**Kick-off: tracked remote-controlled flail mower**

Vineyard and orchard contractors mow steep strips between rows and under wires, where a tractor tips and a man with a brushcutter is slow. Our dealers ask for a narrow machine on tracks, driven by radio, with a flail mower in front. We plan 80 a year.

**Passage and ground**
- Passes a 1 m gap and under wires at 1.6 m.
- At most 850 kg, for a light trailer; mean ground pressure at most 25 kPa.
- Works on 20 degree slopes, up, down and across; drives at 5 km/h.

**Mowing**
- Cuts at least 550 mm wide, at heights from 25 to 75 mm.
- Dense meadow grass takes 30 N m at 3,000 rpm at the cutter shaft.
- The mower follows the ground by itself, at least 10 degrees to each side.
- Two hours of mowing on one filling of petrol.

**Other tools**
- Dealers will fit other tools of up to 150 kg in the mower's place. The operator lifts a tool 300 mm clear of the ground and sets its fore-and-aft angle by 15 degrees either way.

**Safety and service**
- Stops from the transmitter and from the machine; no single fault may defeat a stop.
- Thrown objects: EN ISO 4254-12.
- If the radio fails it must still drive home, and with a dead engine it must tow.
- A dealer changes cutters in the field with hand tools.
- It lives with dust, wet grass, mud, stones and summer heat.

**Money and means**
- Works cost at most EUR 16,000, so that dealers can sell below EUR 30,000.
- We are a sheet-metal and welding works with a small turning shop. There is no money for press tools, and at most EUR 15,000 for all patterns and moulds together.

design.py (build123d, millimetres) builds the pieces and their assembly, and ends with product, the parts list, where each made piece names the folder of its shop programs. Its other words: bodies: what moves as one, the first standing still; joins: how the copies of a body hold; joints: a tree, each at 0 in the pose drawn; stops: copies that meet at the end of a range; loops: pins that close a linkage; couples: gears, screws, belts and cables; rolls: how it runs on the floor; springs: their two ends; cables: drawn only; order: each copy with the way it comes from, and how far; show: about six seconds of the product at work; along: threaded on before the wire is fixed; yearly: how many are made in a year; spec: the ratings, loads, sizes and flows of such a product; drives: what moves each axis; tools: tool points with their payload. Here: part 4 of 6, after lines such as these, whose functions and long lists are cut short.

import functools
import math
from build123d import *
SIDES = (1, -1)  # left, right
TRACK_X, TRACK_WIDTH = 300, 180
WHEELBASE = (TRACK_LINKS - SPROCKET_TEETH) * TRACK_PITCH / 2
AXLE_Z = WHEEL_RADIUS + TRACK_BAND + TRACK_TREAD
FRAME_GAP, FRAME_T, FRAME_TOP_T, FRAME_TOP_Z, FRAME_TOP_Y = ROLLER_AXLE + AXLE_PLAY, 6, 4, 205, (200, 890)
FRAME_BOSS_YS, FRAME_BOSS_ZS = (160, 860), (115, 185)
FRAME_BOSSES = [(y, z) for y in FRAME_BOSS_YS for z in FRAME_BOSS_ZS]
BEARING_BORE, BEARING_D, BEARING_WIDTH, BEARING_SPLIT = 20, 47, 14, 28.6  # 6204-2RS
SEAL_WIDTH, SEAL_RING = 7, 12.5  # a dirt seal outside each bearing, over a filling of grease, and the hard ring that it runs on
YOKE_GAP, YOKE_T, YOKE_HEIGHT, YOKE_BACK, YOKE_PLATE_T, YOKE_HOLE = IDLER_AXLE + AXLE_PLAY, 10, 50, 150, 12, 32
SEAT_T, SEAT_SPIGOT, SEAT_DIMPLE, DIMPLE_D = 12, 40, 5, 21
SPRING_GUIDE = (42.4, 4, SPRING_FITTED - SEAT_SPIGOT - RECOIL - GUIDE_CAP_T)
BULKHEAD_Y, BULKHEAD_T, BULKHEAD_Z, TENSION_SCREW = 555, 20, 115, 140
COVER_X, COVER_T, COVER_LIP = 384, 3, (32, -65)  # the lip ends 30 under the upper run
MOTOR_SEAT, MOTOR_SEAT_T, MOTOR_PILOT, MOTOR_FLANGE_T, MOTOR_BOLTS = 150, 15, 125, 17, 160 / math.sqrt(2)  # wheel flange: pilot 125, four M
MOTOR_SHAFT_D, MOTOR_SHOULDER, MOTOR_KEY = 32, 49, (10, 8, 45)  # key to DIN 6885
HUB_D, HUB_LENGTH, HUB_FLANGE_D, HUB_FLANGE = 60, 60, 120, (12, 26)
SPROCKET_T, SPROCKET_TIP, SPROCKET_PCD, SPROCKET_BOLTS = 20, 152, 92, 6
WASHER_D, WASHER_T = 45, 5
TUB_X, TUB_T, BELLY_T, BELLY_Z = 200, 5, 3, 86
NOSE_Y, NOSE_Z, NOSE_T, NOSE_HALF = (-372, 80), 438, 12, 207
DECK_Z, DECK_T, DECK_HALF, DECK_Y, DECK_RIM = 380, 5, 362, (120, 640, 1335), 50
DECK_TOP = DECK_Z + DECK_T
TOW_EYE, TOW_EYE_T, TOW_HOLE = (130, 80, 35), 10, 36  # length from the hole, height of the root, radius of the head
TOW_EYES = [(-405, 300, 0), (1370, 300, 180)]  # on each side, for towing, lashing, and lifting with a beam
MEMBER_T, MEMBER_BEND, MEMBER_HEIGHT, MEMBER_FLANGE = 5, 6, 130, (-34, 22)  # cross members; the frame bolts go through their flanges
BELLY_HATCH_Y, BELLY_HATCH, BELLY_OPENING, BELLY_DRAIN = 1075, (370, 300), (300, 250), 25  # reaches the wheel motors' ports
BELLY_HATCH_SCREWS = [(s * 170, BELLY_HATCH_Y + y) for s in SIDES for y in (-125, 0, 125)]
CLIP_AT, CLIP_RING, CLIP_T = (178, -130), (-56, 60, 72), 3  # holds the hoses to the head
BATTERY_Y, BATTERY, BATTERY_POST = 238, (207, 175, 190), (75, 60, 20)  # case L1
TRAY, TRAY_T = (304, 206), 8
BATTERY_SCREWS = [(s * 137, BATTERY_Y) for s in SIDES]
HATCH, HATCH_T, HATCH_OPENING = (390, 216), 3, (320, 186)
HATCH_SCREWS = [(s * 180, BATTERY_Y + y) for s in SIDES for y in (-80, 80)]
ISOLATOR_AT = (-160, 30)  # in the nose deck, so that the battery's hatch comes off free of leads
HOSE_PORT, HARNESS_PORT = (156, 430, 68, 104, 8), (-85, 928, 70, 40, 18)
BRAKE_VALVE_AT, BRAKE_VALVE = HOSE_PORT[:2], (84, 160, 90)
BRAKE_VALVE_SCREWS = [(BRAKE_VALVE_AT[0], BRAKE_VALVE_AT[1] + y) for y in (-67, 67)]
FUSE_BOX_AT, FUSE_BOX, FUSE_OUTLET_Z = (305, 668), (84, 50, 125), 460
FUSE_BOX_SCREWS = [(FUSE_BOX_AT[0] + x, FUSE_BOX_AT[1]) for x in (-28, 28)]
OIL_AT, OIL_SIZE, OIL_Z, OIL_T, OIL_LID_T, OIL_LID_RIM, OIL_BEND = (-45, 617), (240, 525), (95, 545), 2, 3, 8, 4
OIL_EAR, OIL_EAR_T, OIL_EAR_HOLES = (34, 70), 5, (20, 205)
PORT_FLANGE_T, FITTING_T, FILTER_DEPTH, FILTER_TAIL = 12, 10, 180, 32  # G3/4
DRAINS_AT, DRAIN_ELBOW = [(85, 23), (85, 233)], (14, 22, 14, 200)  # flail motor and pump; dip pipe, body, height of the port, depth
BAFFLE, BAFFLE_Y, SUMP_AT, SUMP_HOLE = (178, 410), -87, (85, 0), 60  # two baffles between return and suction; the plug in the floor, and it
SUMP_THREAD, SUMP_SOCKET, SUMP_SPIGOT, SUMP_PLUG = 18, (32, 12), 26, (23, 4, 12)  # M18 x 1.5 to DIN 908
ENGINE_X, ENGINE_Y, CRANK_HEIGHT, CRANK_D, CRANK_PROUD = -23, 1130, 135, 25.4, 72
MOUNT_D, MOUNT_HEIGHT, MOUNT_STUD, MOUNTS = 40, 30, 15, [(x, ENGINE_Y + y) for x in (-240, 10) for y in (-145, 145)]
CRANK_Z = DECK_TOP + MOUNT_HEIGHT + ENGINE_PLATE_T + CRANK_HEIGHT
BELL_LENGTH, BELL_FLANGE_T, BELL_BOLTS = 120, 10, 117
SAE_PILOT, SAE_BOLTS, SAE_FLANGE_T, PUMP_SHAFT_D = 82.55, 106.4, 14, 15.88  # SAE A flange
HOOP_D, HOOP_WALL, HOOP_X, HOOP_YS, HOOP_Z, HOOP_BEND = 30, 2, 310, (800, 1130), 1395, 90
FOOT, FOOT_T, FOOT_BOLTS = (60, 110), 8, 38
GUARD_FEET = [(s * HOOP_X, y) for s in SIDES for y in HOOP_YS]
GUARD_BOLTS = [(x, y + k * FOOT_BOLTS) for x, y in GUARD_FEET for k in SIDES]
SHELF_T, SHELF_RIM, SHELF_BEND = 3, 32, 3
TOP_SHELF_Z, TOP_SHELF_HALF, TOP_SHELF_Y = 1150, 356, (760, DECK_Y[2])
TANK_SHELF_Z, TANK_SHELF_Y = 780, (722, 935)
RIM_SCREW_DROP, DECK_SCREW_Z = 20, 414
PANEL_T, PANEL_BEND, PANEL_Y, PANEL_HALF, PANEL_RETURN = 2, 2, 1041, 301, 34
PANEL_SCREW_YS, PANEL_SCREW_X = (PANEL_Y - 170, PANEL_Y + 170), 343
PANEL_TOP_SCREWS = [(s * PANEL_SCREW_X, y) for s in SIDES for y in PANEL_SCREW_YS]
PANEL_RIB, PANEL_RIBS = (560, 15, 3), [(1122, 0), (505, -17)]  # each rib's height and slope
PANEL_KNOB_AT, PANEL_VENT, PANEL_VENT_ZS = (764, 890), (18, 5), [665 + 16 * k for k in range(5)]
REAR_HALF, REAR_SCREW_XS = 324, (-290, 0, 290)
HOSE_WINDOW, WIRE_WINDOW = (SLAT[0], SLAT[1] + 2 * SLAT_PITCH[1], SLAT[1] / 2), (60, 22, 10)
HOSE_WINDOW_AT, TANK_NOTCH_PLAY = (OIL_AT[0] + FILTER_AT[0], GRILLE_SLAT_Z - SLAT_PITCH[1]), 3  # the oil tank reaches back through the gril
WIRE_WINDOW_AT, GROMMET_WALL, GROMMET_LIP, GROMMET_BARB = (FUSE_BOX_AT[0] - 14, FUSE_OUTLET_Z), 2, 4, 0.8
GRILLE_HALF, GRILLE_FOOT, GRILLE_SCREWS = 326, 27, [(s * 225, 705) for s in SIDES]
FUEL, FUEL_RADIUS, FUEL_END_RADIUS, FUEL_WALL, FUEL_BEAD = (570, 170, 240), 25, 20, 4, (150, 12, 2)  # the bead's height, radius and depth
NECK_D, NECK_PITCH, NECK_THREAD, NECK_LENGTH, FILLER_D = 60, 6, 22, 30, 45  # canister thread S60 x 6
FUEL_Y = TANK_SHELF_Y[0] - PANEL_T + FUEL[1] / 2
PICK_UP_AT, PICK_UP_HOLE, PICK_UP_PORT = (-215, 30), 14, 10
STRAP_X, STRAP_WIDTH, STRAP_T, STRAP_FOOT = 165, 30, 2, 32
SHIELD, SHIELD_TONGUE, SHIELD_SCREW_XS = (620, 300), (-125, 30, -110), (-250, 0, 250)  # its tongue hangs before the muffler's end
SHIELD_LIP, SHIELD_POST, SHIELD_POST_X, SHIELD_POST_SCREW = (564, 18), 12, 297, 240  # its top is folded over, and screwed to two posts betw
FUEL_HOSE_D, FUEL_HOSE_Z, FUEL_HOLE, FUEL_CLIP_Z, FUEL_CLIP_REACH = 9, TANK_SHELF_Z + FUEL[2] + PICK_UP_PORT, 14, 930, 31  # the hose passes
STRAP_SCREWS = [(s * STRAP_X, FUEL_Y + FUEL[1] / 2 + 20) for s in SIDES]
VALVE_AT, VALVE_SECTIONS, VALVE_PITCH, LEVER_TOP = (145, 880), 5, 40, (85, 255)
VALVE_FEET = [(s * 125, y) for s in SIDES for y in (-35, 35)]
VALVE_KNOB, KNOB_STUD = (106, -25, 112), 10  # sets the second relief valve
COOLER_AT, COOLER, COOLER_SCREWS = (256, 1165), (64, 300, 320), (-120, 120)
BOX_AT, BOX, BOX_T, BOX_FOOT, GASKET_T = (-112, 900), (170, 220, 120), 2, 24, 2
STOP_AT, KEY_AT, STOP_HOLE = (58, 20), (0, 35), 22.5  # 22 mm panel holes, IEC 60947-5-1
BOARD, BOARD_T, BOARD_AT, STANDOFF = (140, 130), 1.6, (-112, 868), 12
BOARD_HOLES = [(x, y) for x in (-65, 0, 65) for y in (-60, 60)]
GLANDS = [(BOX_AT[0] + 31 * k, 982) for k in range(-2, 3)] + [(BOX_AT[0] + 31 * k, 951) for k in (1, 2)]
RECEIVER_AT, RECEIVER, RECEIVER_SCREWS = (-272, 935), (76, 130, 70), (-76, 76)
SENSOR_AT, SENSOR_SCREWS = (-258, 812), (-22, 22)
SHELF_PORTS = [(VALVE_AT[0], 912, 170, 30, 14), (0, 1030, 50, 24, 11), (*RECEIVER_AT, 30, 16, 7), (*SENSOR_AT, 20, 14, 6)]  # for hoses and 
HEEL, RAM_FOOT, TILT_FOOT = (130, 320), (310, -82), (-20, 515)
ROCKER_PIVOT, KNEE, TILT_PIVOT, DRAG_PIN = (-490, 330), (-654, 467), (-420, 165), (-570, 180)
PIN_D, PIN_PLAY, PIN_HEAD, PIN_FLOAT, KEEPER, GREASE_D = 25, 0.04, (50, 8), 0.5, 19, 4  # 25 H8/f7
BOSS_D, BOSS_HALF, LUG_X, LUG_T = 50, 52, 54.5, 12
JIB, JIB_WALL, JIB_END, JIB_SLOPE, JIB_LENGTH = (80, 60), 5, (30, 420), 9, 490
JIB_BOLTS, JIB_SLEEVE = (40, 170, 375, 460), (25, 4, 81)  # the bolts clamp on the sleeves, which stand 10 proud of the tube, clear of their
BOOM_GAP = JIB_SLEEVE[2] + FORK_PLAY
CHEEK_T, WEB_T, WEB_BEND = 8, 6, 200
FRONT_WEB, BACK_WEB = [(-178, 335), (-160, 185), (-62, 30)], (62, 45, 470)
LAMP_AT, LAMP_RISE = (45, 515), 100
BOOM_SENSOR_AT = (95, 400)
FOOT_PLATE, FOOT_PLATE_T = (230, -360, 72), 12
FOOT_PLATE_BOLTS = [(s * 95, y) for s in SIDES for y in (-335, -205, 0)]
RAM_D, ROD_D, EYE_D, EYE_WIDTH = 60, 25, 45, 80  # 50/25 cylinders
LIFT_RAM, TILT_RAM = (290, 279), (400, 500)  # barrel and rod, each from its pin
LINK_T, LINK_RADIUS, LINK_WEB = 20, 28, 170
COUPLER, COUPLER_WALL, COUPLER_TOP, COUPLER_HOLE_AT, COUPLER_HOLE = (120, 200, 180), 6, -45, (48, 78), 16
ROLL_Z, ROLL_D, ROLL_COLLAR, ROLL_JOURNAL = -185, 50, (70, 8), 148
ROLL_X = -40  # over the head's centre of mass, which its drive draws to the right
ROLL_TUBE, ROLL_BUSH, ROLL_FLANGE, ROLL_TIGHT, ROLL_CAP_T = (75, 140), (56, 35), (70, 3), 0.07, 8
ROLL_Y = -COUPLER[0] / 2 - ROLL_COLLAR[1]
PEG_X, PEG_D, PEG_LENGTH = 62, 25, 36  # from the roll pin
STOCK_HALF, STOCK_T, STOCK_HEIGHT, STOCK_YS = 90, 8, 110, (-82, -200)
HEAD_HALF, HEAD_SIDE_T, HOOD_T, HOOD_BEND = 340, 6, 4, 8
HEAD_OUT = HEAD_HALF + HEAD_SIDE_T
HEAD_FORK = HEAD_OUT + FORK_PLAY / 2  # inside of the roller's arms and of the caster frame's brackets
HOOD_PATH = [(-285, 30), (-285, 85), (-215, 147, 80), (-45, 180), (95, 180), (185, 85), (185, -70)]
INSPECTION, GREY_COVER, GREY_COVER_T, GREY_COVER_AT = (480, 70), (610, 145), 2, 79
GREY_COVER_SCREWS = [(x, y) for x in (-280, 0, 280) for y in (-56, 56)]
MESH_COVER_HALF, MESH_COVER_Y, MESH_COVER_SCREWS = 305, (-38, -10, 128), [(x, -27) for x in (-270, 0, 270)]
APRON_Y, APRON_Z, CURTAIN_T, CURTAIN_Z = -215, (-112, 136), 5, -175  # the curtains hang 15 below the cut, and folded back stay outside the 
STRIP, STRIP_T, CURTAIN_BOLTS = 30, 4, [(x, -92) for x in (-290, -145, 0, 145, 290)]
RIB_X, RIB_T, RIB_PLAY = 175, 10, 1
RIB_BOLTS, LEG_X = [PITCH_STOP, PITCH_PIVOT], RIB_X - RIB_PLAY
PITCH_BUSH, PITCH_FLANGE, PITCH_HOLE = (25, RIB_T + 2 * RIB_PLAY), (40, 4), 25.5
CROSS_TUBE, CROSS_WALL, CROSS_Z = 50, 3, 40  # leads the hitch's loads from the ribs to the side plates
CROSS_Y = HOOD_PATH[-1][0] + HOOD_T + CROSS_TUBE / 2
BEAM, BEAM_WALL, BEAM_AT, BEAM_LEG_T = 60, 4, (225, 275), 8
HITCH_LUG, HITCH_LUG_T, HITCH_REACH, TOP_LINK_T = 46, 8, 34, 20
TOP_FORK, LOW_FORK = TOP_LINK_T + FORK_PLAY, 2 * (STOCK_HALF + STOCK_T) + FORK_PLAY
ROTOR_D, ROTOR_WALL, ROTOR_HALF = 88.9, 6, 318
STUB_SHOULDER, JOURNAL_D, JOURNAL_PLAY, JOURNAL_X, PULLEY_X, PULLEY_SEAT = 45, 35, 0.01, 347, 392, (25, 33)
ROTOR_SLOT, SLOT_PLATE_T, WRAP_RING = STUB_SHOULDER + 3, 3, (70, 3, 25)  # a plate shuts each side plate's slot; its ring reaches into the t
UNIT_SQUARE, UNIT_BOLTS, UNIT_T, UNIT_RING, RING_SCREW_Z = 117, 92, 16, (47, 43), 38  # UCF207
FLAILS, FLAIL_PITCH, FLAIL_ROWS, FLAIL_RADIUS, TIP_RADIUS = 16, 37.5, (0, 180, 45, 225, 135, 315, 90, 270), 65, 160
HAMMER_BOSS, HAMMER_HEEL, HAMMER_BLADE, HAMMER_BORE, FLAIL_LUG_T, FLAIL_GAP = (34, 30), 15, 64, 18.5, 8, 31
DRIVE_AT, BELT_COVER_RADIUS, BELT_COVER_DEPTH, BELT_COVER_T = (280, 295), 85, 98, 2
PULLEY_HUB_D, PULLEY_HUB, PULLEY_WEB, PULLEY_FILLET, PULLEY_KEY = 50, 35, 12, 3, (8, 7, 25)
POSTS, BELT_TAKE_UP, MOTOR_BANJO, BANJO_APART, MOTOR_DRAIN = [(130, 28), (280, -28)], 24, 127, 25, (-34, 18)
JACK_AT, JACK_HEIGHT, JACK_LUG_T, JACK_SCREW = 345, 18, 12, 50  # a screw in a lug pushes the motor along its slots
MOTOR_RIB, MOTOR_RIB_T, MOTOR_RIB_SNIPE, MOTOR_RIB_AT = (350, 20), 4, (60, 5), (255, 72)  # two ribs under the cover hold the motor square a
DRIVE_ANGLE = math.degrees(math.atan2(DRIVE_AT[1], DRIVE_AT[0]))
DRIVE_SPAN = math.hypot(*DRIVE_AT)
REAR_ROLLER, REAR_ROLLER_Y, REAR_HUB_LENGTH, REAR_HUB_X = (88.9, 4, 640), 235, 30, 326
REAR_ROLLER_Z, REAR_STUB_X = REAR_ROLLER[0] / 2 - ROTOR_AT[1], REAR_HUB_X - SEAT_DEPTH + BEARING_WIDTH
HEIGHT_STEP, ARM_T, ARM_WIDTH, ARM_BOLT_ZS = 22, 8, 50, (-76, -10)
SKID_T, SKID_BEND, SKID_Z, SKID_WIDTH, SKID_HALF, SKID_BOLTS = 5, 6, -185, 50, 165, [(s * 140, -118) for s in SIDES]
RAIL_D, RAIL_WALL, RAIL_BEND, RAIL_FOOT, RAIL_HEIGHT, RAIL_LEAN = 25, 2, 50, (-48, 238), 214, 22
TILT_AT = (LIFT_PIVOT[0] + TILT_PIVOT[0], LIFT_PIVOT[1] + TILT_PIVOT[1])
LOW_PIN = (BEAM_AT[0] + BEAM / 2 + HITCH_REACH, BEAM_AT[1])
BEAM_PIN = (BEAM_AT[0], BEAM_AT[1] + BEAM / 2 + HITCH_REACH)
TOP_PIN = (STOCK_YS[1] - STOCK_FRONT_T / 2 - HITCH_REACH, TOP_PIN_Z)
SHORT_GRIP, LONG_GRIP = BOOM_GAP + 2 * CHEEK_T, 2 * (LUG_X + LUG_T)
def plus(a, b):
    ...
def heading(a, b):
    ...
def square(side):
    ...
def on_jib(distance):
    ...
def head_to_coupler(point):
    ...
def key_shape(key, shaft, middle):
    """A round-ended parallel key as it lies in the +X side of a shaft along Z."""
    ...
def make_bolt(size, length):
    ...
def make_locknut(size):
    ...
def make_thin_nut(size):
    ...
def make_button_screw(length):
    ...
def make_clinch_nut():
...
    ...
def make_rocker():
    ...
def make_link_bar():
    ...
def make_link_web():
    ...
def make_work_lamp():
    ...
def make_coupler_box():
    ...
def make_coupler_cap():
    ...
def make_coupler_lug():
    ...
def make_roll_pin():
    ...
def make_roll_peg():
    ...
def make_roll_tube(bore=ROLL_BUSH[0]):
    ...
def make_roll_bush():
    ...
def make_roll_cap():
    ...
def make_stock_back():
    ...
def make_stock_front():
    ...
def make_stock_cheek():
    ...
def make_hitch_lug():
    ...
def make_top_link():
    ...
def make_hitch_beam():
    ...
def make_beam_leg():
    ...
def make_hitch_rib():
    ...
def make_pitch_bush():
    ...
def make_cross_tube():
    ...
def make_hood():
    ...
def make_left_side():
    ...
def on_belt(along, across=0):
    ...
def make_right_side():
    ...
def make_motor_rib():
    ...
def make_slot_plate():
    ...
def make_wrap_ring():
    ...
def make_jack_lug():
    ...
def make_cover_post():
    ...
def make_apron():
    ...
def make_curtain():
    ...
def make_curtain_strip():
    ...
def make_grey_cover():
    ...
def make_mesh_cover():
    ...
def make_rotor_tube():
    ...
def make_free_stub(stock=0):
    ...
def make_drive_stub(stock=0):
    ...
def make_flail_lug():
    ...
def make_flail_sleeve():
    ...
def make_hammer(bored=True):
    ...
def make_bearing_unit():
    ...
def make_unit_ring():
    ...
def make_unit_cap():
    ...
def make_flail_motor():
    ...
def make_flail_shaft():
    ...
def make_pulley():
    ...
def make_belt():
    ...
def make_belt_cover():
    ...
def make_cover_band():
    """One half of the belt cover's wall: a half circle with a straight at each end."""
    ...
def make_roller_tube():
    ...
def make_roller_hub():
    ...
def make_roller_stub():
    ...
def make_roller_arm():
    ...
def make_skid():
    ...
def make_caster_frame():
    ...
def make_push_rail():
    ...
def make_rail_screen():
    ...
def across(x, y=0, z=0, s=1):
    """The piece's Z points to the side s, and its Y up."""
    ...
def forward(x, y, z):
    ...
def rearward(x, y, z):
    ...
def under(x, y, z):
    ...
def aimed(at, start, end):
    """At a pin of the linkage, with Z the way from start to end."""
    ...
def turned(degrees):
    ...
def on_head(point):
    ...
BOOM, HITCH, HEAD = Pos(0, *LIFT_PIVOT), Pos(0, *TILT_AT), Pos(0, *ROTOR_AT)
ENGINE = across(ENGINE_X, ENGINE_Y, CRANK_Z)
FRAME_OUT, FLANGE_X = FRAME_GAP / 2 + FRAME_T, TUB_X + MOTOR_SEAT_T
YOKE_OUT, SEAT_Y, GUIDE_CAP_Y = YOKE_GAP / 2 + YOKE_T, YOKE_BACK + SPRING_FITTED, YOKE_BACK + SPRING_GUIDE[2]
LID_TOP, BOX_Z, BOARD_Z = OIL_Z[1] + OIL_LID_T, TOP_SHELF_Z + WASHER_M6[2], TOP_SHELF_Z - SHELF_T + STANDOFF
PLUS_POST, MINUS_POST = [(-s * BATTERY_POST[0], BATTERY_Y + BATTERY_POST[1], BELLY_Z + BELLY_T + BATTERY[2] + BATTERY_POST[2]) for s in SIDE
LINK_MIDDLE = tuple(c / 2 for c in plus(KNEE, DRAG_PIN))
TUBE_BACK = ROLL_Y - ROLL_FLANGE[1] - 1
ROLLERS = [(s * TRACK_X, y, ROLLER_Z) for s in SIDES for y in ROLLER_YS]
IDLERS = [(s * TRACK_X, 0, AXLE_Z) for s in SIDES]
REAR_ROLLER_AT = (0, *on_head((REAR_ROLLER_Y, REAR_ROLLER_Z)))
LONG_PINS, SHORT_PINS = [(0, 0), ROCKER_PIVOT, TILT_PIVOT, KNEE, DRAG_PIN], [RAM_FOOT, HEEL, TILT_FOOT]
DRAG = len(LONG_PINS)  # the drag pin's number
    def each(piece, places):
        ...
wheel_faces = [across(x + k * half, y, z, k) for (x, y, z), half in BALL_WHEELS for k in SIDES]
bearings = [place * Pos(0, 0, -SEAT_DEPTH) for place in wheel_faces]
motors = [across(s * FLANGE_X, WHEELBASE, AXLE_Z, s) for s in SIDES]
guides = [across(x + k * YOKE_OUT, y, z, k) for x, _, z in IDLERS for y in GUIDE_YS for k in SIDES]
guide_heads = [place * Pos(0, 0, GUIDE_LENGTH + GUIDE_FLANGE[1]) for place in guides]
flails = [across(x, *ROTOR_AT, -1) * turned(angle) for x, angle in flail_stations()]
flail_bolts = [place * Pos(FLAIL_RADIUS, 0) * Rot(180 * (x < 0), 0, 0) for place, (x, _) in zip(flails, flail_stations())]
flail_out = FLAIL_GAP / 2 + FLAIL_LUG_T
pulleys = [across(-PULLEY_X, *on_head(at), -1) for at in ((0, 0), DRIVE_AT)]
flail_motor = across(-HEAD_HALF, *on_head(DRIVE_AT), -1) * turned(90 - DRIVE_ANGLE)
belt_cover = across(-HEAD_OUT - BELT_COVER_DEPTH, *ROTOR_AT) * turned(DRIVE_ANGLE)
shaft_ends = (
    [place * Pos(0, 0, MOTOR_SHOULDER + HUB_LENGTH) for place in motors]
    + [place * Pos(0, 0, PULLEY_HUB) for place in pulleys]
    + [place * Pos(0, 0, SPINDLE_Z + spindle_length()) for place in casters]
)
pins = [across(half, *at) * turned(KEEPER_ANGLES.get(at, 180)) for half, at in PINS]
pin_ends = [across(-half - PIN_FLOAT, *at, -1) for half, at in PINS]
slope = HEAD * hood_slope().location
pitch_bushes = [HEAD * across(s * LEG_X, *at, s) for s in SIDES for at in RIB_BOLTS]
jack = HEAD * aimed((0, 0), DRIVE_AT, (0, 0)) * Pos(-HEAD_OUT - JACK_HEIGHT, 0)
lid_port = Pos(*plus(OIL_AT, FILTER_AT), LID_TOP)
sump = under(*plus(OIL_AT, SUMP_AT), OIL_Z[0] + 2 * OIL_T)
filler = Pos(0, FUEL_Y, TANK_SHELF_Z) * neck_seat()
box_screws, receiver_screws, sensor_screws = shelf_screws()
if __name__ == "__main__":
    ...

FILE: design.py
    deck_nuts = (
        [under(*at, DECK_Z) for at in HATCH_SCREWS + GRILLE_SCREWS + FUSE_BOX_SCREWS]
        + [across(s * (DECK_HALF - DECK_T), y, DECK_SCREW_Z, -s) for s in SIDES for y in PANEL_SCREW_YS]
        + [forward(x, DECK_Y[2] - DECK_T, DECK_SCREW_Z) for x in REAR_SCREW_XS]
    )
    top_shelf_nuts = (
        [under(*at, TOP_SHELF_Z - SHELF_T) for at in PANEL_TOP_SCREWS + box_screws + receiver_screws + sensor_screws]
        + [forward(x, TOP_SHELF_Y[1] - SHELF_T, TOP_SHELF_Z - RIM_SCREW_DROP) for x in REAR_SCREW_XS]
    )
    tank_shelf_nuts = (
        [under(*at, TANK_SHELF_Z - SHELF_T) for at in STRAP_SCREWS]
        + [rearward(s * STRAP_X, TANK_SHELF_Y[0] + SHELF_T, TANK_SHELF_Z - RIM_SCREW_DROP) for s in SIDES]
        + [forward(x, TANK_SHELF_Y[1] - SHELF_T, TANK_SHELF_Z - RIM_SCREW_DROP) for x in SHIELD_SCREW_XS]
    )

    assembly = Compound(children=[
        # Chassis
        make_belly(),  # Belly-1
        *each(make_chassis_side(), [across(s * (TUB_X - TUB_T / 2)) for s in SIDES]),  # Chassis side
        *each(make_cross_member(), [Pos(0, y, BELLY_Z + BELLY_T) * turned(angle) for y, angle in zip(FRAME_BOSS_YS, (0, 180))]),  # Cross member
        *each(make_motor_seat(), [across(s * TUB_X, WHEELBASE, AXLE_Z, s) for s in SIDES]),  # Motor seat
        *each(make_tow_eye(), [across(s * (TUB_X + TOW_EYE_T / 2), y, z) * turned(angle) for s in SIDES for y, z, angle in TOW_EYES]),  # Tow eye
        make_step_plate(),  # Step plate-1
        Pos(0, 0, NOSE_Z) * make_nose_deck(),  # Nose deck-1
        Pos(0, 0, DECK_Z) * make_deck(),  # Deck-1
        *each(make_clinch_nut(), deck_nuts),  # Deck nut
        *each(make_weld_nut(), [under(*at, DECK_Z) for at in MOUNTS + BRAKE_VALVE_SCREWS + oil_ear_screws()]),  # Deck weld nut
        *each(make_weld_nut(), [Pos(*at, BELLY_Z + BELLY_T) for at in BELLY_HATCH_SCREWS]),  # Belly weld nut
        Pos(0, BELLY_HATCH_Y, BELLY_Z - BELLY_T) * make_belly_hatch(),  # Belly hatch-1
        *each(make_bolt(8, 16), [under(*at, BELLY_Z - BELLY_T) for at in BELLY_HATCH_SCREWS]),  # Belly hatch screw
        Pos(*CLIP_AT, NOSE_Z + NOSE_T) * make_hose_clip(),  # Hose clip-1
        Pos(*CLIP_AT, NOSE_Z + NOSE_T + CLIP_T) * make_bolt(8, 16),  # Clip screw-1
        Pos(0, BATTERY_Y, BELLY_Z + BELLY_T) * make_battery(),  # Battery-1
        Pos(*PLUS_POST) * make_main_fuse(),  # Main fuse-1
        Pos(0, BATTERY_Y, BELLY_Z + BELLY_T) * make_battery_tray(),  # Battery tray-1
        Pos(0, BATTERY_Y, BELLY_Z + BELLY_T + TRAY_T) * make_battery_strap(),  # Battery strap-1
        *each(make_bolt(8, 12), [Pos(*at, BELLY_Z + BELLY_T + TRAY_T + STRAP_T) for at in BATTERY_SCREWS]),  # Battery screw
        Pos(0, BATTERY_Y, DECK_TOP) * make_hatch(),  # Hatch-1
        *each(make_button_screw(12), [Pos(*at, DECK_TOP + HATCH_T) for at in HATCH_SCREWS]),  # Hatch screw
        Pos(*ISOLATOR_AT, NOSE_Z + NOSE_T) * make_isolator(),  # Isolator-1
        *each(make_switch_nut(), [under(*ISOLATOR_AT, NOSE_Z)] + [under(*plus(BOX_AT, at), BOX_Z + BOX[2] - BOX_T) for at in (STOP_AT, KEY_AT)]),  # Switch nut
        Pos(*BRAKE_VALVE_AT, DECK_TOP) * make_brake_valve(),  # Brake valve-1
        *each(make_bolt(8, 60), [Pos(*at, DECK_TOP + BRAKE_VALVE[2] / 2) for at in BRAKE_VALVE_SCREWS]),  # Brake valve screw
        Pos(*FUSE_BOX_AT, DECK_TOP) * make_fuse_box(),  # Fuse box-1
        *each(make_button_screw(16), [Pos(*at, DECK_TOP + 5) for at in FUSE_BOX_SCREWS]),  # Fuse box screw
        # Track units
        *each(make_track(), [across(*at) for at in IDLERS]),  # Track
        *each(make_frame_plate(), [across(s * (TRACK_X + k * (FRAME_OUT - FRAME_T / 2))) for s in SIDES for k in SIDES]),  # Frame plate
        *each(make_frame_top(), [Pos(s * TRACK_X, sum(FRAME_TOP_Y) / 2, FRAME_TOP_Z) for s in SIDES]),  # Frame top
        *each(make_track_slide(), [across(s * TRACK_X, WHEELBASE / 2, FRAME_TOP_Z + FRAME_TOP_T) for s in SIDES]),  # Track slide
        *each(make_bulkhead(), [rearward(x, BULKHEAD_Y, z) for x, _, z in IDLERS]),  # Bulkhead
        *each(make_frame_boss(), [across(s * (TRACK_X - FRAME_OUT), *at, -s) for s in SIDES for at in FRAME_BOSSES]),  # Frame boss
        *each(make_bolt(12, 30), [across(s * (TUB_X - TUB_T - MEMBER_T), *at, -s) for s in SIDES for at in FRAME_BOSSES]),  # Frame bolt
        *each(make_cover_boss(), [across(s * (TRACK_X + FRAME_OUT), *at, s) for s in SIDES for at in FRAME_BOSSES]),  # Cover boss
        *each(make_track_cover(), [across(s * COVER_X, WHEELBASE / 2, 0, s) for s in SIDES]),  # Track cover
        *each(make_bolt(8, 16), [across(s * (COVER_X + COVER_T), *at, s) for s in SIDES for at in FRAME_BOSSES]),  # Track cover screw
        *each(make_roller(), [across(*at) for at in ROLLERS]),  # Track roller
        *each(make_roller_axle(), [across(*at) for at in ROLLERS]),  # Roller axle
        *each(make_bolt(10, 20), [across(x + k * FRAME_OUT, y, z, k) for x, y, z in ROLLERS for k in SIDES]),  # Roller screw
        *each(make_inner_ring(), bearings),  # Inner ring
        *each(make_outer_ring(), bearings),  # Outer ring
        *each(make_wheel_seal(), [place * Pos(0, 0, -SEAL_WIDTH) for place in wheel_faces]),  # Wheel seal
        *each(make_seal_ring(), [place * Pos(0, 0, BEARING_WIDTH) for place in bearings[:-2]]),  # Seal ring
        *each(make_idler(), [across(*at) for at in IDLERS]),  # Idler
        *each(make_idler_axle(), [across(*at) for at in IDLERS]),  # Idler axle
        *each(make_yoke_arm(), [across(x + k * (YOKE_OUT - YOKE_T / 2), y, z) for x, y, z in IDLERS for k in SIDES]),  # Yoke arm
        *each(make_yoke_plate(), [rearward(x, YOKE_BACK - YOKE_PLATE_T, z) for x, _, z in IDLERS]),  # Yoke plate
        *each(make_spring_guide(), [rearward(x, YOKE_BACK + SPRING_GUIDE[2] / 2, z) for x, _, z in IDLERS]),  # Spring guide
        *each(make_guide_cap(), [rearward(x, GUIDE_CAP_Y, z) for x, _, z in IDLERS]),  # Guide cap
        *each(make_tie_bolt(), [forward(x, GUIDE_CAP_Y, z) for x, _, z in IDLERS]),  # Tie bolt
        *each(make_guide_bush(), guides),  # Guide bush
        *each(make_bolt(10, 35), guide_heads[0:2] + guide_heads[4:6]),  # Idler screw
        *each(make_bolt(10, 20), guide_heads[2:4] + guide_heads[6:8]),  # Guide screw
        *each(make_recoil_spring(), [rearward(x, YOKE_BACK, z) for x, _, z in IDLERS]),  # Recoil spring
        *each(make_spring_seat(), [rearward(x, SEAT_Y, z) for x, _, z in IDLERS]),  # Spring seat
        *each(make_bolt(20, TENSION_SCREW), [rearward(x, SEAT_Y + SEAT_T - SEAT_DIMPLE + TENSION_SCREW, z) for x, _, z in IDLERS]),  # Tension screw
        *each(make_thin_nut(20), [rearward(x, BULKHEAD_Y + BULKHEAD_T, z) for x, _, z in IDLERS]),  # Tension nut
        *each(make_wheel_motor(), motors),  # Wheel motor
        *each(make_motor_shaft(), motors),  # Wheel motor shaft
        *each(make_bolt(12, 30), [place * Pos(*at, MOTOR_FLANGE_T) for place in motors for at in square(MOTOR_BOLTS)]),  # Wheel motor bolt
        *each(key_shape(MOTOR_KEY, MOTOR_SHAFT_D, 0), [place * Pos(0, 0, MOTOR_SHOULDER + HUB_LENGTH / 2) for place in motors]),  # Hub key
        *each(make_sprocket_hub(), [place * Pos(0, 0, MOTOR_SHOULDER) for place in motors]),  # Sprocket hub
        *each(make_sprocket(), [across(s * TRACK_X, WHEELBASE, AXLE_Z, s) for s in SIDES]),  # Sprocket
        *each(make_bolt(10, 35), [across(s * (TRACK_X + SPROCKET_T / 2), WHEELBASE, AXLE_Z, s) * at for s in SIDES for at in PolarLocations(SPROCKET_PCD / 2, SPROCKET_BOLTS, 30)]),  # Sprocket bolt
        *each(make_end_washer(), shaft_ends + pin_ends),  # End washer
        *each(make_bolt(10, 25), [place * Pos(0, 0, WASHER_T) for place in shaft_ends]),  # Shaft screw
        # Oil tank
        Pos(*OIL_AT, OIL_Z[0]) * make_outlet_wall(),  # Outlet wall-1
        Pos(*OIL_AT, OIL_Z[0]) * turned(180) * make_oil_wall(),  # Oil tank wall-1
        Pos(*OIL_AT, OIL_Z[0] + 2 * OIL_T) * make_oil_floor(),  # Oil tank floor-1
        *each(make_oil_baffle(), [Pos(*OIL_AT, OIL_Z[0]) * turned(angle) * forward(OIL_T - OIL_SIZE[0] / 2, BAFFLE_Y, 3 * OIL_T) for angle in (180, 0)]),  # Oil tank baffle
        make_dip_pipe(),  # Dip pipe-1
        make_outlet_elbow(),  # Outlet elbow-1
        sump * make_sump_socket(),  # Sump socket-1
        sump * Pos(0, 0, SUMP_SOCKET[1]) * make_sump_plug(),  # Sump plug-1
        Pos(*OIL_AT, OIL_Z[1]) * make_oil_lid(),  # Oil tank lid-1
        *each(make_oil_ear(), [Pos(*OIL_AT, DECK_TOP) * turned(angle) * Pos(OIL_SIZE[0] / 2, k * OIL_EAR_HOLES[1]) for angle in (0, 180) for k in SIDES]),  # Oil tank ear
        *each(make_bolt(8, 16), [Pos(*at, DECK_TOP + OIL_EAR_T) for at in oil_ear_screws()]),  # Oil tank screw
        lid_port * make_port_flange(),  # Port flange-1
        *each(make_drain_elbow(), [Pos(*plus(OIL_AT, at), LID_TOP) for at in DRAINS_AT]),  # Drain elbow
        lid_port * Pos(0, 0, PORT_FLANGE_T) * make_return_filter(),  # Return filter-1
        *each(make_bolt(8, 20), [lid_port * Pos(*at, PORT_FLANGE_T + FITTING_T) for at in port_screws()]),  # Filter screw
        # Power unit
        *each(make_engine_mount(), [Pos(*at, DECK_TOP) for at in MOUNTS]),  # Engine mount
        Pos(0, 0, DECK_TOP + MOUNT_HEIGHT) * make_engine_plate(),  # Engine plate-1
        *each(make_bolt(8, 16), [Pos(*at, CRANK_Z - CRANK_HEIGHT) for at in MOUNTS]),  # Mount screw
        *each(make_bolt(10, 25), [under(*at, DECK_TOP + MOUNT_HEIGHT) for at in engine_bolts()]),  # Engine bolt
        ENGINE * make_engine(),  # Engine-1
        ENGINE * make_air_cleaner(),  # Air cleaner-1
        ENGINE * make_muffler(),  # Muffler-1
        ENGINE * make_crankshaft(),  # Crankshaft-1
        ENGINE * make_coupling(),  # Coupling-1
        ENGINE * make_bell_housing(),  # Bell housing-1
        *each(make_bolt(8, 25), [ENGINE * Pos(*at, BELL_FLANGE_T) for at in square(BELL_BOLTS)]),  # Bell housing bolt
        ENGINE * Pos(0, 0, BELL_LENGTH) * make_pump(),  # Pump-1
        ENGINE * Pos(0, 0, BELL_LENGTH) * make_pump_shaft(),  # Pump shaft-1
        *each(make_bolt(10, 30), [ENGINE * Pos(s * SAE_BOLTS / 2, 0, BELL_LENGTH + SAE_FLANGE_T) for s in SIDES]),  # Pump bolt
        # Guard
        *each(make_hoop(), [Pos(0, y, DECK_TOP + FOOT_T) for y in HOOP_YS]),  # Hoop
        *each(make_guard_foot(), [Pos(*at, DECK_TOP) for at in GUARD_FEET]),  # Guard foot
        *each(make_bolt(8, 25), [Pos(*at, DECK_TOP + FOOT_T) for at in GUARD_BOLTS]),  # Guard bolt
        *each(make_locknut(8), [under(*at, DECK_Z) for at in GUARD_BOLTS]),  # Guard nut
        Pos(0, 0, TOP_SHELF_Z) * make_top_shelf(),  # Top shelf-1
        Pos(0, 0, TANK_SHELF_Z) * make_tank_shelf(),  # Tank shelf-1
        *each(make_shield_post(), [Pos(s * SHIELD_POST_X, TANK_SHELF_Y[1] - SHIELD_POST / 2, TANK_SHELF_Z) for s in SIDES]),  # Shield post
        *each(make_clinch_nut(), top_shelf_nuts),  # Top shelf nut
        *each(make_clinch_nut(), tank_shelf_nuts),  # Tank shelf nut
        across(DECK_HALF, PANEL_Y, DECK_TOP) * make_left_panel(),  # Left mesh panel-1
        across(-DECK_HALF, PANEL_Y, DECK_TOP) * make_right_panel(),  # Right mesh panel-1
        *each(make_panel_rib(), [across(s * (DECK_HALF + PANEL_T), PANEL_Y, z, s) * turned(s * fall) for s in SIDES for z, fall in PANEL_RIBS]),  # Panel rib
        *each(make_panel_knob(), [across(s * (DECK_HALF + PANEL_T), *PANEL_KNOB_AT, s) for s in SIDES]),  # Panel knob
        *each(make_button_screw(12), [across(s * DECK_HALF, *PANEL_KNOB_AT, -s) for s in SIDES]),  # Knob screw
        *each(make_button_screw(12), [across(s * (DECK_HALF + PANEL_T), y, DECK_SCREW_Z, s) for s in SIDES for y in PANEL_SCREW_YS]),  # Panel screw
        *each(make_button_screw(12), [Pos(*at, TOP_SHELF_Z + PANEL_T) for at in PANEL_TOP_SCREWS]),  # Panel top screw
        forward(0, DECK_Y[2] + PANEL_T, DECK_TOP) * make_rear_panel(),  # Rear panel-1
        *each(make_button_screw(12), [rearward(x, DECK_Y[2] + PANEL_T, z) for x in REAR_SCREW_XS for z in (DECK_SCREW_Z, TOP_SHELF_Z - RIM_SCREW_DROP)]),  # Rear panel screw
        Pos(0, TANK_SHELF_Y[0], DECK_TOP) * make_grille(),  # Grille-1
        *each(make_button_screw(12), [Pos(*at, DECK_TOP + PANEL_T) for at in GRILLE_SCREWS]),  # Grille screw
        forward(HOSE_WINDOW_AT[0], TANK_SHELF_Y[0] - PANEL_T, HOSE_WINDOW_AT[1]) * make_grommet(*HOSE_WINDOW, PANEL_T),  # Hose grommet-1
        forward(WIRE_WINDOW_AT[0], TANK_SHELF_Y[0] - PANEL_T, WIRE_WINDOW_AT[1]) * make_grommet(*WIRE_WINDOW, PANEL_T),  # Wire grommet-1
        Pos(*HARNESS_PORT[:2], DECK_TOP) * make_grommet(*HARNESS_PORT[2:], DECK_T),  # Deck grommet-1
        Pos(*SHELF_PORTS[1][:2], TOP_SHELF_Z) * make_grommet(*SHELF_PORTS[1][2:], SHELF_T),  # Shelf grommet-1
        Pos(0, FUEL_Y, TANK_SHELF_Z) * make_fuel_tank(),  # Fuel tank-1
        filler * make_filler_neck(),  # Filler neck-1
        filler * Pos(0, 0, NECK_LENGTH) * make_fuel_cap(),  # Fuel cap-1
        Pos(*plus((0, FUEL_Y), PICK_UP_AT), TANK_SHELF_Z + FUEL[2]) * make_fuel_pick_up(),  # Fuel pick-up-1
        *each(make_tank_strap(), [Pos(s * STRAP_X, FUEL_Y, TANK_SHELF_Z) for s in SIDES]),  # Tank strap
        *each(make_strap_liner(), [Pos(s * STRAP_X, FUEL_Y, TANK_SHELF_Z) for s in SIDES]),  # Strap liner
        *each(make_button_screw(12), [forward(s * STRAP_X, FUEL_Y - FUEL[1] / 2 - STRAP_T, TANK_SHELF_Z - RIM_SCREW_DROP) for s in SIDES] + [Pos(*at, TANK_SHELF_Z + STRAP_T) for at in STRAP_SCREWS]),  # Strap screw
        rearward(0, TANK_SHELF_Y[1], TANK_SHELF_Z) * make_heat_shield(),  # Heat shield-1
        *each(make_button_screw(12), [rearward(x, TANK_SHELF_Y[1] + PANEL_T, TANK_SHELF_Z - RIM_SCREW_DROP) for x in SHIELD_SCREW_XS]),  # Shield screw
        *each(make_button_screw(12), [rearward(s * SHIELD_POST_X, TANK_SHELF_Y[1] + PANEL_T, TANK_SHELF_Z + SHIELD_POST_SCREW) for s in SIDES]),  # Shield post screw
        forward(PICK_UP_AT[0], TANK_SHELF_Y[1], FUEL_HOSE_Z) * make_fuel_grommet(),  # Fuel grommet-1
        rearward(PICK_UP_AT[0], TANK_SHELF_Y[1] + PANEL_T, FUEL_CLIP_Z) * make_fuel_clip(),  # Fuel clip-1
        forward(PICK_UP_AT[0], TANK_SHELF_Y[1], FUEL_CLIP_Z) * make_button_screw(12),  # Fuel clip screw-1
        Pos(*COOLER_AT, TOP_SHELF_Z - SHELF_T) * make_oil_cooler(),  # Oil cooler-1
        *each(make_bolt(8, 16), [Pos(*plus(COOLER_AT, (0, y)), TOP_SHELF_Z) for y in COOLER_SCREWS]),  # Cooler screw
        Pos(*VALVE_AT, TOP_SHELF_Z) * make_valve_bank(),  # Valve bank-1
        Pos(*VALVE_AT, TOP_SHELF_Z) * Pos(*VALVE_KNOB) * make_panel_knob(),  # Valve knob-1
        *each(make_valve_lever(), [Pos(*plus(VALVE_AT, (x, 66)), TOP_SHELF_Z + 92) for x in valve_xs()]),  # Valve lever
        *each(make_bolt(8, 30), [Pos(*plus(VALVE_AT, at), TOP_SHELF_Z + 12) for at in VALVE_FEET]),  # Valve bolt

        *each(make_locknut(8), [under(*plus(VALVE_AT, at), TOP_SHELF_Z - SHELF_T) for at in VALVE_FEET]),  # Valve nut
        # Controls
        *each(make_standoff(), [Pos(*plus(BOARD_AT, at), BOARD_Z - STANDOFF) for at in BOARD_HOLES]),  # Standoff
        Pos(*BOARD_AT, BOARD_Z) * make_valve_board(),  # Valve board-1
        *each(make_board_screw(), [Pos(*plus(BOARD_AT, at), BOARD_Z + BOARD_T) for at in BOARD_HOLES]),  # Board screw
        *each(make_gland(), [under(*at, TOP_SHELF_Z - SHELF_T) for at in GLANDS]),  # Gland
        *each(make_thin_nut(16), [Pos(*at, TOP_SHELF_Z) for at in GLANDS]),  # Gland nut
        Pos(*BOX_AT, TOP_SHELF_Z) * make_control_gasket(),  # Control gasket-1
        Pos(*BOX_AT, BOX_Z) * make_control_cover(),  # Control cover-1
        *each(make_control_end(), [forward(BOX_AT[0], BOX_AT[1] + s * (BOX[1] - BOX_T) / 2, BOX_Z) for s in SIDES]),  # Control end
        *each(make_washer(), [Pos(*at, TOP_SHELF_Z) for at in box_screws]),  # Gasket washer
        *each(make_button_screw(12), [Pos(*at, BOX_Z + BOX_T) for at in box_screws]),  # Control screw
        Pos(*plus(BOX_AT, STOP_AT), BOX_Z + BOX[2]) * make_stop_button(),  # Stop button-1
        Pos(*plus(BOX_AT, KEY_AT), BOX_Z + BOX[2]) * make_key_switch(),  # Key switch-1
        Pos(*RECEIVER_AT, TOP_SHELF_Z) * make_receiver(),  # Receiver-1
        Pos(*SENSOR_AT, TOP_SHELF_Z) * make_tilt_sensor(),  # Tilt sensor-1
        *each(make_button_screw(12), [Pos(*at, TOP_SHELF_Z + 4) for at in receiver_screws + sensor_screws]),  # Radio screw
        # Boom and linkage
        Pos(0, 0, NOSE_Z + NOSE_T) * make_foot_plate(),  # Foot plate-1
        *each(make_bolt(12, 25), [Pos(*at, NOSE_Z + NOSE_T + FOOT_PLATE_T) for at in FOOT_PLATE_BOLTS]),  # Foot plate bolt
        *each(make_boom_lug(), [BOOM * across(s * (LUG_X + LUG_T / 2)) for s in SIDES]),  # Boom lug
        *each(make_ram_lug(), [BOOM * across(s * (BOOM_GAP + CHEEK_T) / 2, *RAM_FOOT) for s in SIDES]),  # Cylinder lug
        *each(make_boom_cheek(), [BOOM * across(s * (BOOM_GAP + CHEEK_T) / 2) for s in SIDES]),  # Boom cheek
        BOOM * across(0) * make_front_web(),  # Front web-1
        BOOM * forward(0, BACK_WEB[0], sum(BACK_WEB[1:]) / 2) * make_back_web(),  # Back web-1
        *each(make_pivot_boss(), [BOOM * across(0, *at) for at in LONG_PINS[:3]]),  # Pivot boss
        *each(make_pivot_bush(), [BOOM * across(s * BOSS_HALF, *at, s) for at in LONG_PINS[:3] for s in SIDES]),  # Pivot bush
        *each(make_dry_bush(), [BOOM * across(s * BOSS_HALF, *at, s) for at in (KNEE, DRAG_PIN) for s in SIDES]),  # Link bush
        *each(make_long_pin(), pins[: DRAG - 1]),  # Long pin
        pins[DRAG - 1] * make_drag_pin(),  # Drag pin-1
        *each(make_short_pin(), pins[DRAG:]),  # Short pin
        *each(make_button_screw(16), [place * Pos(KEEPER, 0, PIN_HEAD[1]) for place in pins]),  # Keeper screw
        *each(make_bolt(10, 20), [place * Pos(0, 0, WASHER_T) for place in pin_ends]),  # Pin screw
        *each(make_grease_nipple(), [place * Pos(0, 0, PIN_HEAD[1]) for place in pins[: DRAG - 1] + pins[DRAG:]]),  # Grease nipple
        BOOM * across(0, *JIB_END) * turned(JIB_SLOPE) * make_jib(),  # Jib-1
        *each(make_jib_sleeve(), [BOOM * across(0, *on_jib(distance)) for distance in JIB_BOLTS]),  # Jib sleeve
        *each(make_bolt(16, 130), [BOOM * across(SHORT_GRIP / 2, *on_jib(distance)) for distance in JIB_BOLTS]),  # Jib bolt
        *each(make_locknut(16), [BOOM * across(-SHORT_GRIP / 2, *on_jib(distance), -1) for distance in JIB_BOLTS]),  # Jib nut
        *each(make_nose_plate(), [HITCH * across(s * (BOOM_GAP + CHEEK_T) / 2) for s in SIDES]),  # Nose plate
        BOOM * Pos(-SHORT_GRIP / 2, *LAMP_AT) * make_work_lamp(),  # Work lamp-1
        BOOM * across(-SHORT_GRIP / 2 - 4, *LAMP_AT, -1) * make_bolt(8, 12),  # Lamp screw-1
        BOOM * across(-SHORT_GRIP / 2, *BOOM_SENSOR_AT, -1) * make_tilt_sensor(),  # Boom sensor-1
        *each(make_button_screw(12), [BOOM * across(-SHORT_GRIP / 2 - 4, *plus(BOOM_SENSOR_AT, (y, 0)), -1) for y in SENSOR_SCREWS]),  # Boom sensor screw
        BOOM * aimed(RAM_FOOT, RAM_FOOT, HEEL) * make_lift_barrel(),  # Lift cylinder-1
        BOOM * aimed(HEEL, RAM_FOOT, HEEL) * ram_rod(LIFT_RAM[1], EYE_WIDTH),  # Lift rod-1
        BOOM * aimed(TILT_FOOT, TILT_FOOT, KNEE) * ram_barrel(TILT_RAM[0]),  # Tilt cylinder-1
        BOOM * aimed(KNEE, TILT_FOOT, KNEE) * ram_rod(TILT_RAM[1], 2 * (BOSS_HALF - LINK_T) - 1),  # Tilt rod-1
        *each(make_rocker(), [BOOM * across(s * (LUG_X + LUG_T / 2), *ROCKER_PIVOT) * turned(heading(ROCKER_PIVOT, KNEE)) for s in SIDES]),  # Rocker
        *each(make_link_bar(), [BOOM * across(s * (BOSS_HALF - LINK_T / 2), *LINK_MIDDLE) * turned(heading(KNEE, DRAG_PIN)) for s in SIDES]),  # Link bar
        BOOM * across(0, *LINK_MIDDLE) * turned(heading(KNEE, DRAG_PIN)) * Rot(90, 0, 0) * make_link_web(),  # Link web-1
        # Coupler and headstock
        HITCH * Pos(0, 0, COUPLER_TOP - COUPLER[1] / 2) * make_coupler_box(),  # Coupler box-1
        *each(make_coupler_cap(), [HITCH * across(s * (COUPLER[2] / 2 - 8), 0, COUPLER_TOP - COUPLER[1] / 2) for s in SIDES]),  # Coupler cap
        *each(make_coupler_lug(), [HITCH * across(s * (LUG_X + LUG_T / 2)) for s in SIDES]),  # Coupler lug
        HITCH * forward(ROLL_X, ROLL_Y, ROLL_Z) * make_roll_pin(),  # Roll pin-1
        HITCH * forward(ROLL_X + PEG_X, COUPLER_WALL + 2 - COUPLER[0] / 2, ROLL_Z) * make_roll_peg(),  # Roll peg-1
        HITCH * forward(ROLL_X, TUBE_BACK - ROLL_TUBE[1] / 2, ROLL_Z) * make_roll_tube(),  # Roll tube-1
        HITCH * Pos(ROLL_X, TUBE_BACK - ROLL_TUBE[1] / 2, ROLL_Z + ROLL_TUBE[0] / 2) * make_grease_nipple(),  # Roll nipple-1
        *each(make_roll_bush(), [HITCH * rearward(ROLL_X, TUBE_BACK, ROLL_Z), HITCH * forward(ROLL_X, TUBE_BACK - ROLL_TUBE[1], ROLL_Z)]),  # Roll bush
        HITCH * forward(ROLL_X, ROLL_Y - ROLL_JOURNAL, ROLL_Z) * make_roll_cap(),  # Roll cap-1
        HITCH * forward(ROLL_X, ROLL_Y - ROLL_JOURNAL - ROLL_CAP_T, ROLL_Z) * make_bolt(16, 35),  # Roll screw-1
        HITCH * forward(0, STOCK_YS[0], ROLL_Z) * make_stock_back(),  # Headstock back-1
        HITCH * forward(0, STOCK_YS[1], ROLL_Z) * make_stock_front(),  # Headstock front-1
        *each(make_stock_cheek(), [HITCH * across(s * (STOCK_HALF + STOCK_T / 2), 0, ROLL_Z) for s in SIDES]),  # Headstock cheek
        *each(make_hitch_lug(), [HITCH * across(s * (TOP_FORK + HITCH_LUG_T) / 2, *TOP_PIN) * turned(180) * Pos(-HITCH_REACH, 0) for s in SIDES]),  # Headstock lug
        HITCH * across(0, *TOP_PIN) * turned(heading(TOP_PIN, head_to_coupler(BEAM_PIN))) * make_top_link(),  # Top link-1
        *each(make_bolt(16, 60), [across(TOP_FORK / 2 + HITCH_LUG_T, *at) for at in (plus(TILT_AT, TOP_PIN), on_head(BEAM_PIN))]),  # Top link bolt
        *each(make_locknut(16), [across(-TOP_FORK / 2 - HITCH_LUG_T, *at, -1) for at in (plus(TILT_AT, TOP_PIN), on_head(BEAM_PIN))]),  # Top link nut
        *each(make_bolt(16, 40), [HEAD * across(s * (LOW_FORK / 2 + HITCH_LUG_T), *LOW_PIN, s) for s in SIDES]),  # Hitch bolt
        *each(make_locknut(16), [HEAD * across(s * STOCK_HALF, *LOW_PIN, -s) for s in SIDES]),  # Hitch nut
        # Flail head
        HEAD * across(0, *BEAM_AT) * make_hitch_beam(),  # Hitch beam-1
        *each(make_beam_leg(), [HEAD * across(s * (LEG_X - BEAM_LEG_T / 2), *BEAM_AT) for s in SIDES]),  # Beam leg
        *each(make_hitch_lug(), [HEAD * place * Pos(-HITCH_REACH, 0) for s in SIDES for place in (across(s * (LOW_FORK + HITCH_LUG_T) / 2, *LOW_PIN), across(s * (TOP_FORK + HITCH_LUG_T) / 2, *BEAM_PIN) * turned(90))]),  # Beam lug
        *each(make_hitch_rib(), [HEAD * across(s * (RIB_X + RIB_T / 2)) for s in SIDES]),  # Hitch rib
        *each(make_pitch_bush(), pitch_bushes),  # Pitch bush
        *each(make_bolt(12, 45), [place * Pos(0, 0, PITCH_BUSH[1] + PITCH_FLANGE[1]) for place in pitch_bushes]),  # Rib bolt
        *each(make_locknut(12), [HEAD * across(s * (LEG_X - BEAM_LEG_T), *at, -s) for s in SIDES for at in RIB_BOLTS]),  # Rib nut
        HEAD * make_hood(),  # Hood-1
        HEAD * across(0, CROSS_Y, CROSS_Z) * make_cross_tube(),  # Cross tube-1
        *each(make_clinch_nut(), [slope * under(*at, -HOOD_T) for at in GREY_COVER_SCREWS] + [HEAD * under(*at, HOOD_PATH[3][1]) for at in MESH_COVER_SCREWS]),  # Hood nut
        HEAD * across(HEAD_HALF + HEAD_SIDE_T / 2) * make_left_side(),  # Left side plate-1
        HEAD * across(-HEAD_HALF - HEAD_SIDE_T / 2) * make_right_side(),  # Right side plate-1
        *each(make_motor_rib(), [HEAD * across(-HEAD_OUT) * turned(DRIVE_ANGLE) * Pos(MOTOR_RIB_AT[0], s * MOTOR_RIB_AT[1]) * Rot(-90, 0, 0) for s in SIDES]),  # Motor rib
        *each(make_cover_post(), [HEAD * across(-HEAD_OUT, *on_belt(*at), -1) for at in POSTS]),  # Cover post
        HEAD * forward(0, APRON_Y, 0) * make_apron(),  # Apron-1
        *each(make_curtain(), [HEAD * way(0, APRON_Y - HOOD_T - CURTAIN_T, 0) for way in (rearward, forward)]),  # Curtain
        HEAD * forward(0, APRON_Y - HOOD_T - 2 * CURTAIN_T, CURTAIN_BOLTS[0][1]) * make_curtain_strip(),  # Curtain strip-1
        *each(make_bolt(8, 30), [HEAD * forward(x, APRON_Y - HOOD_T - 2 * CURTAIN_T - STRIP_T, z) for x, z in CURTAIN_BOLTS]),  # Curtain screw
        *each(make_locknut(8), [HEAD * rearward(x, APRON_Y, z) for x, z in CURTAIN_BOLTS]),  # Curtain nut
        slope * make_grey_cover(),  # Inspection cover-1
        *each(make_button_screw(10), [slope * Pos(*at, GREY_COVER_T) for at in GREY_COVER_SCREWS]),  # Inspection screw
        HEAD * Pos(0, 0, HOOD_PATH[3][1] + HOOD_T) * make_mesh_cover(),  # Mesh cover-1
        *each(make_button_screw(10), [HEAD * Pos(*at, HOOD_PATH[3][1] + HOOD_T + PANEL_T) for at in MESH_COVER_SCREWS]),  # Mesh cover screw
        HEAD * across(0) * make_rotor_tube(),  # Rotor tube-1
        HEAD * across(ROTOR_HALF) * make_free_stub(),  # Free stub-1
        HEAD * across(-ROTOR_HALF, s=-1) * make_drive_stub(),  # Drive stub-1
        *each(make_slot_plate(), [HEAD * across(s * HEAD_HALF, s=-s) for s in SIDES]),  # Slot plate
        *each(make_wrap_ring(), [HEAD * across(s * (HEAD_HALF - SLOT_PLATE_T - WRAP_RING[2] / 2)) for s in SIDES]),  # Wrap ring
        *each(make_flail_lug(), [place * Pos(0, 0, k * (FLAIL_GAP + FLAIL_LUG_T) / 2) for place in flails for k in SIDES]),  # Flail lug
        *each(make_hammer(), [place * Pos(FLAIL_RADIUS, 0) for place in flails]),  # Hammer
        *each(make_flail_sleeve(), flail_bolts),  # Flail sleeve
        *each(make_bolt(12, 65), [place * Pos(0, 0, flail_out) for place in flail_bolts]),  # Flail bolt
        *each(make_locknut(12), [place * under(0, 0, -flail_out) for place in flail_bolts]),  # Flail nut
        *each(make_bearing_unit(), [HEAD * across(s * HEAD_OUT, s=s) for s in SIDES]),  # Rotor bearing
        *each(make_unit_ring(), [HEAD * across(s * JOURNAL_X, s=s) for s in SIDES]),  # Rotor bearing ring
        *each(make_set_screw(), [HEAD * Pos(s * (JOURNAL_X + RING_SCREW_Z), 0, JOURNAL_D / 2 + 6) for s in SIDES]),  # Ring screw
        HEAD * across(HEAD_OUT + 30) * make_unit_cap(),  # Bearing cap-1
        *each(make_bolt(12, 45), [HEAD * across(s * (HEAD_HALF - SLOT_PLATE_T), *at, -s) for s in SIDES for at in square(UNIT_BOLTS)]),  # Bearing bolt
        *each(make_locknut(12), [HEAD * across(s * (HEAD_OUT + UNIT_T), *at, s) for s in SIDES for at in square(UNIT_BOLTS)]),  # Bearing nut
        flail_motor * make_flail_motor(),  # Flail motor-1
        across(-HEAD_HALF, *on_head(DRIVE_AT), -1) * make_flail_shaft(),  # Flail motor shaft-1
        *each(make_bolt(10, 35), [flail_motor * under(s * SAE_BOLTS / 2, 0, -SAE_FLANGE_T) for s in SIDES]),  # Flail motor bolt
        *each(make_locknut(10), [flail_motor * Pos(s * SAE_BOLTS / 2, 0, HEAD_SIDE_T) for s in SIDES]),  # Flail motor nut
        jack * Pos(0, 0, -JACK_AT) * make_jack_lug(),  # Jack lug-1
        jack * Pos(0, 0, SAE_PILOT / 2 + JACK_SCREW - DRIVE_SPAN) * make_bolt(10, JACK_SCREW),  # Jack screw-1
        jack * Pos(0, 0, JACK_LUG_T - JACK_AT) * make_thin_nut(10),  # Jack nut-1
        *each(key_shape(PULLEY_KEY, PULLEY_SEAT[0], 0), [place * Pos(0, 0, PULLEY_SEAT[1] / 2) for place in pulleys]),  # Pulley key
        *each(make_pulley(), pulleys),  # Pulley
        pulleys[0] * turned(180 - DRIVE_ANGLE) * make_belt(),  # Belt-1
        belt_cover * Pos(0, 0, -BELT_COVER_T) * make_belt_cover(),  # Belt cover-1
        *each(make_cover_band(), [belt_cover * Pos(along, 0, BELT_COVER_DEPTH - 1) * turned(angle) for along, angle in ((0, 0), (DRIVE_SPAN, 180))]),  # Cover band
        *each(make_bolt(8, 12), [belt_cover * under(*at, -BELT_COVER_T) for at in POSTS]),  # Belt cover screw
        across(*REAR_ROLLER_AT) * make_roller_tube(),  # Rear roller-1
        *each(make_roller_hub(), [across(s * REAR_HUB_X, *REAR_ROLLER_AT[1:], s) for s in SIDES]),  # Rear roller hub
        *each(make_roller_stub(), [across(s * REAR_STUB_X, *REAR_ROLLER_AT[1:], s) for s in SIDES]),  # Rear roller stub
        *each(make_roller_arm(), [across(s * (HEAD_FORK + ARM_T / 2), *REAR_ROLLER_AT[1:]) for s in SIDES]),  # Roller arm
        *each(make_bolt(10, 20), [across(s * (HEAD_FORK + ARM_T), *REAR_ROLLER_AT[1:], s) for s in SIDES]),  # Stub screw
        *each(make_bolt(10, 30), [HEAD * across(s * (HEAD_FORK + ARM_T), REAR_ROLLER_Y, z, s) for s in SIDES for z in ARM_BOLT_ZS]),  # Arm bolt
        *each(make_locknut(10), [HEAD * across(s * HEAD_HALF, REAR_ROLLER_Y, z, -s) for s in SIDES for z in ARM_BOLT_ZS]),  # Arm nut
        *each(make_skid(), [HEAD * Pos(s * HEAD_OUT, 0, SKID_Z) * turned(-90 * s) for s in SIDES]),  # Skid
        *each(make_bolt(10, 25), [HEAD * across(s * (HEAD_OUT + SKID_T), *at, s) for s in SIDES for at in SKID_BOLTS]),  # Skid bolt
        *each(make_locknut(10), [HEAD * across(s * HEAD_HALF, *at, -s) for s in SIDES for at in SKID_BOLTS]),  # Skid nut
        # Casters
        HEAD * make_caster_frame(),  # Caster frame-1
        HEAD * Pos(0, *RAIL_FOOT) * Rot(RAIL_LEAN, 0, 0) * make_push_rail(),  # Push rail-1
        HEAD * Pos(0, *RAIL_FOOT) * Rot(RAIL_LEAN, 0, 0) * make_rail_screen(),  # Rail screen-1
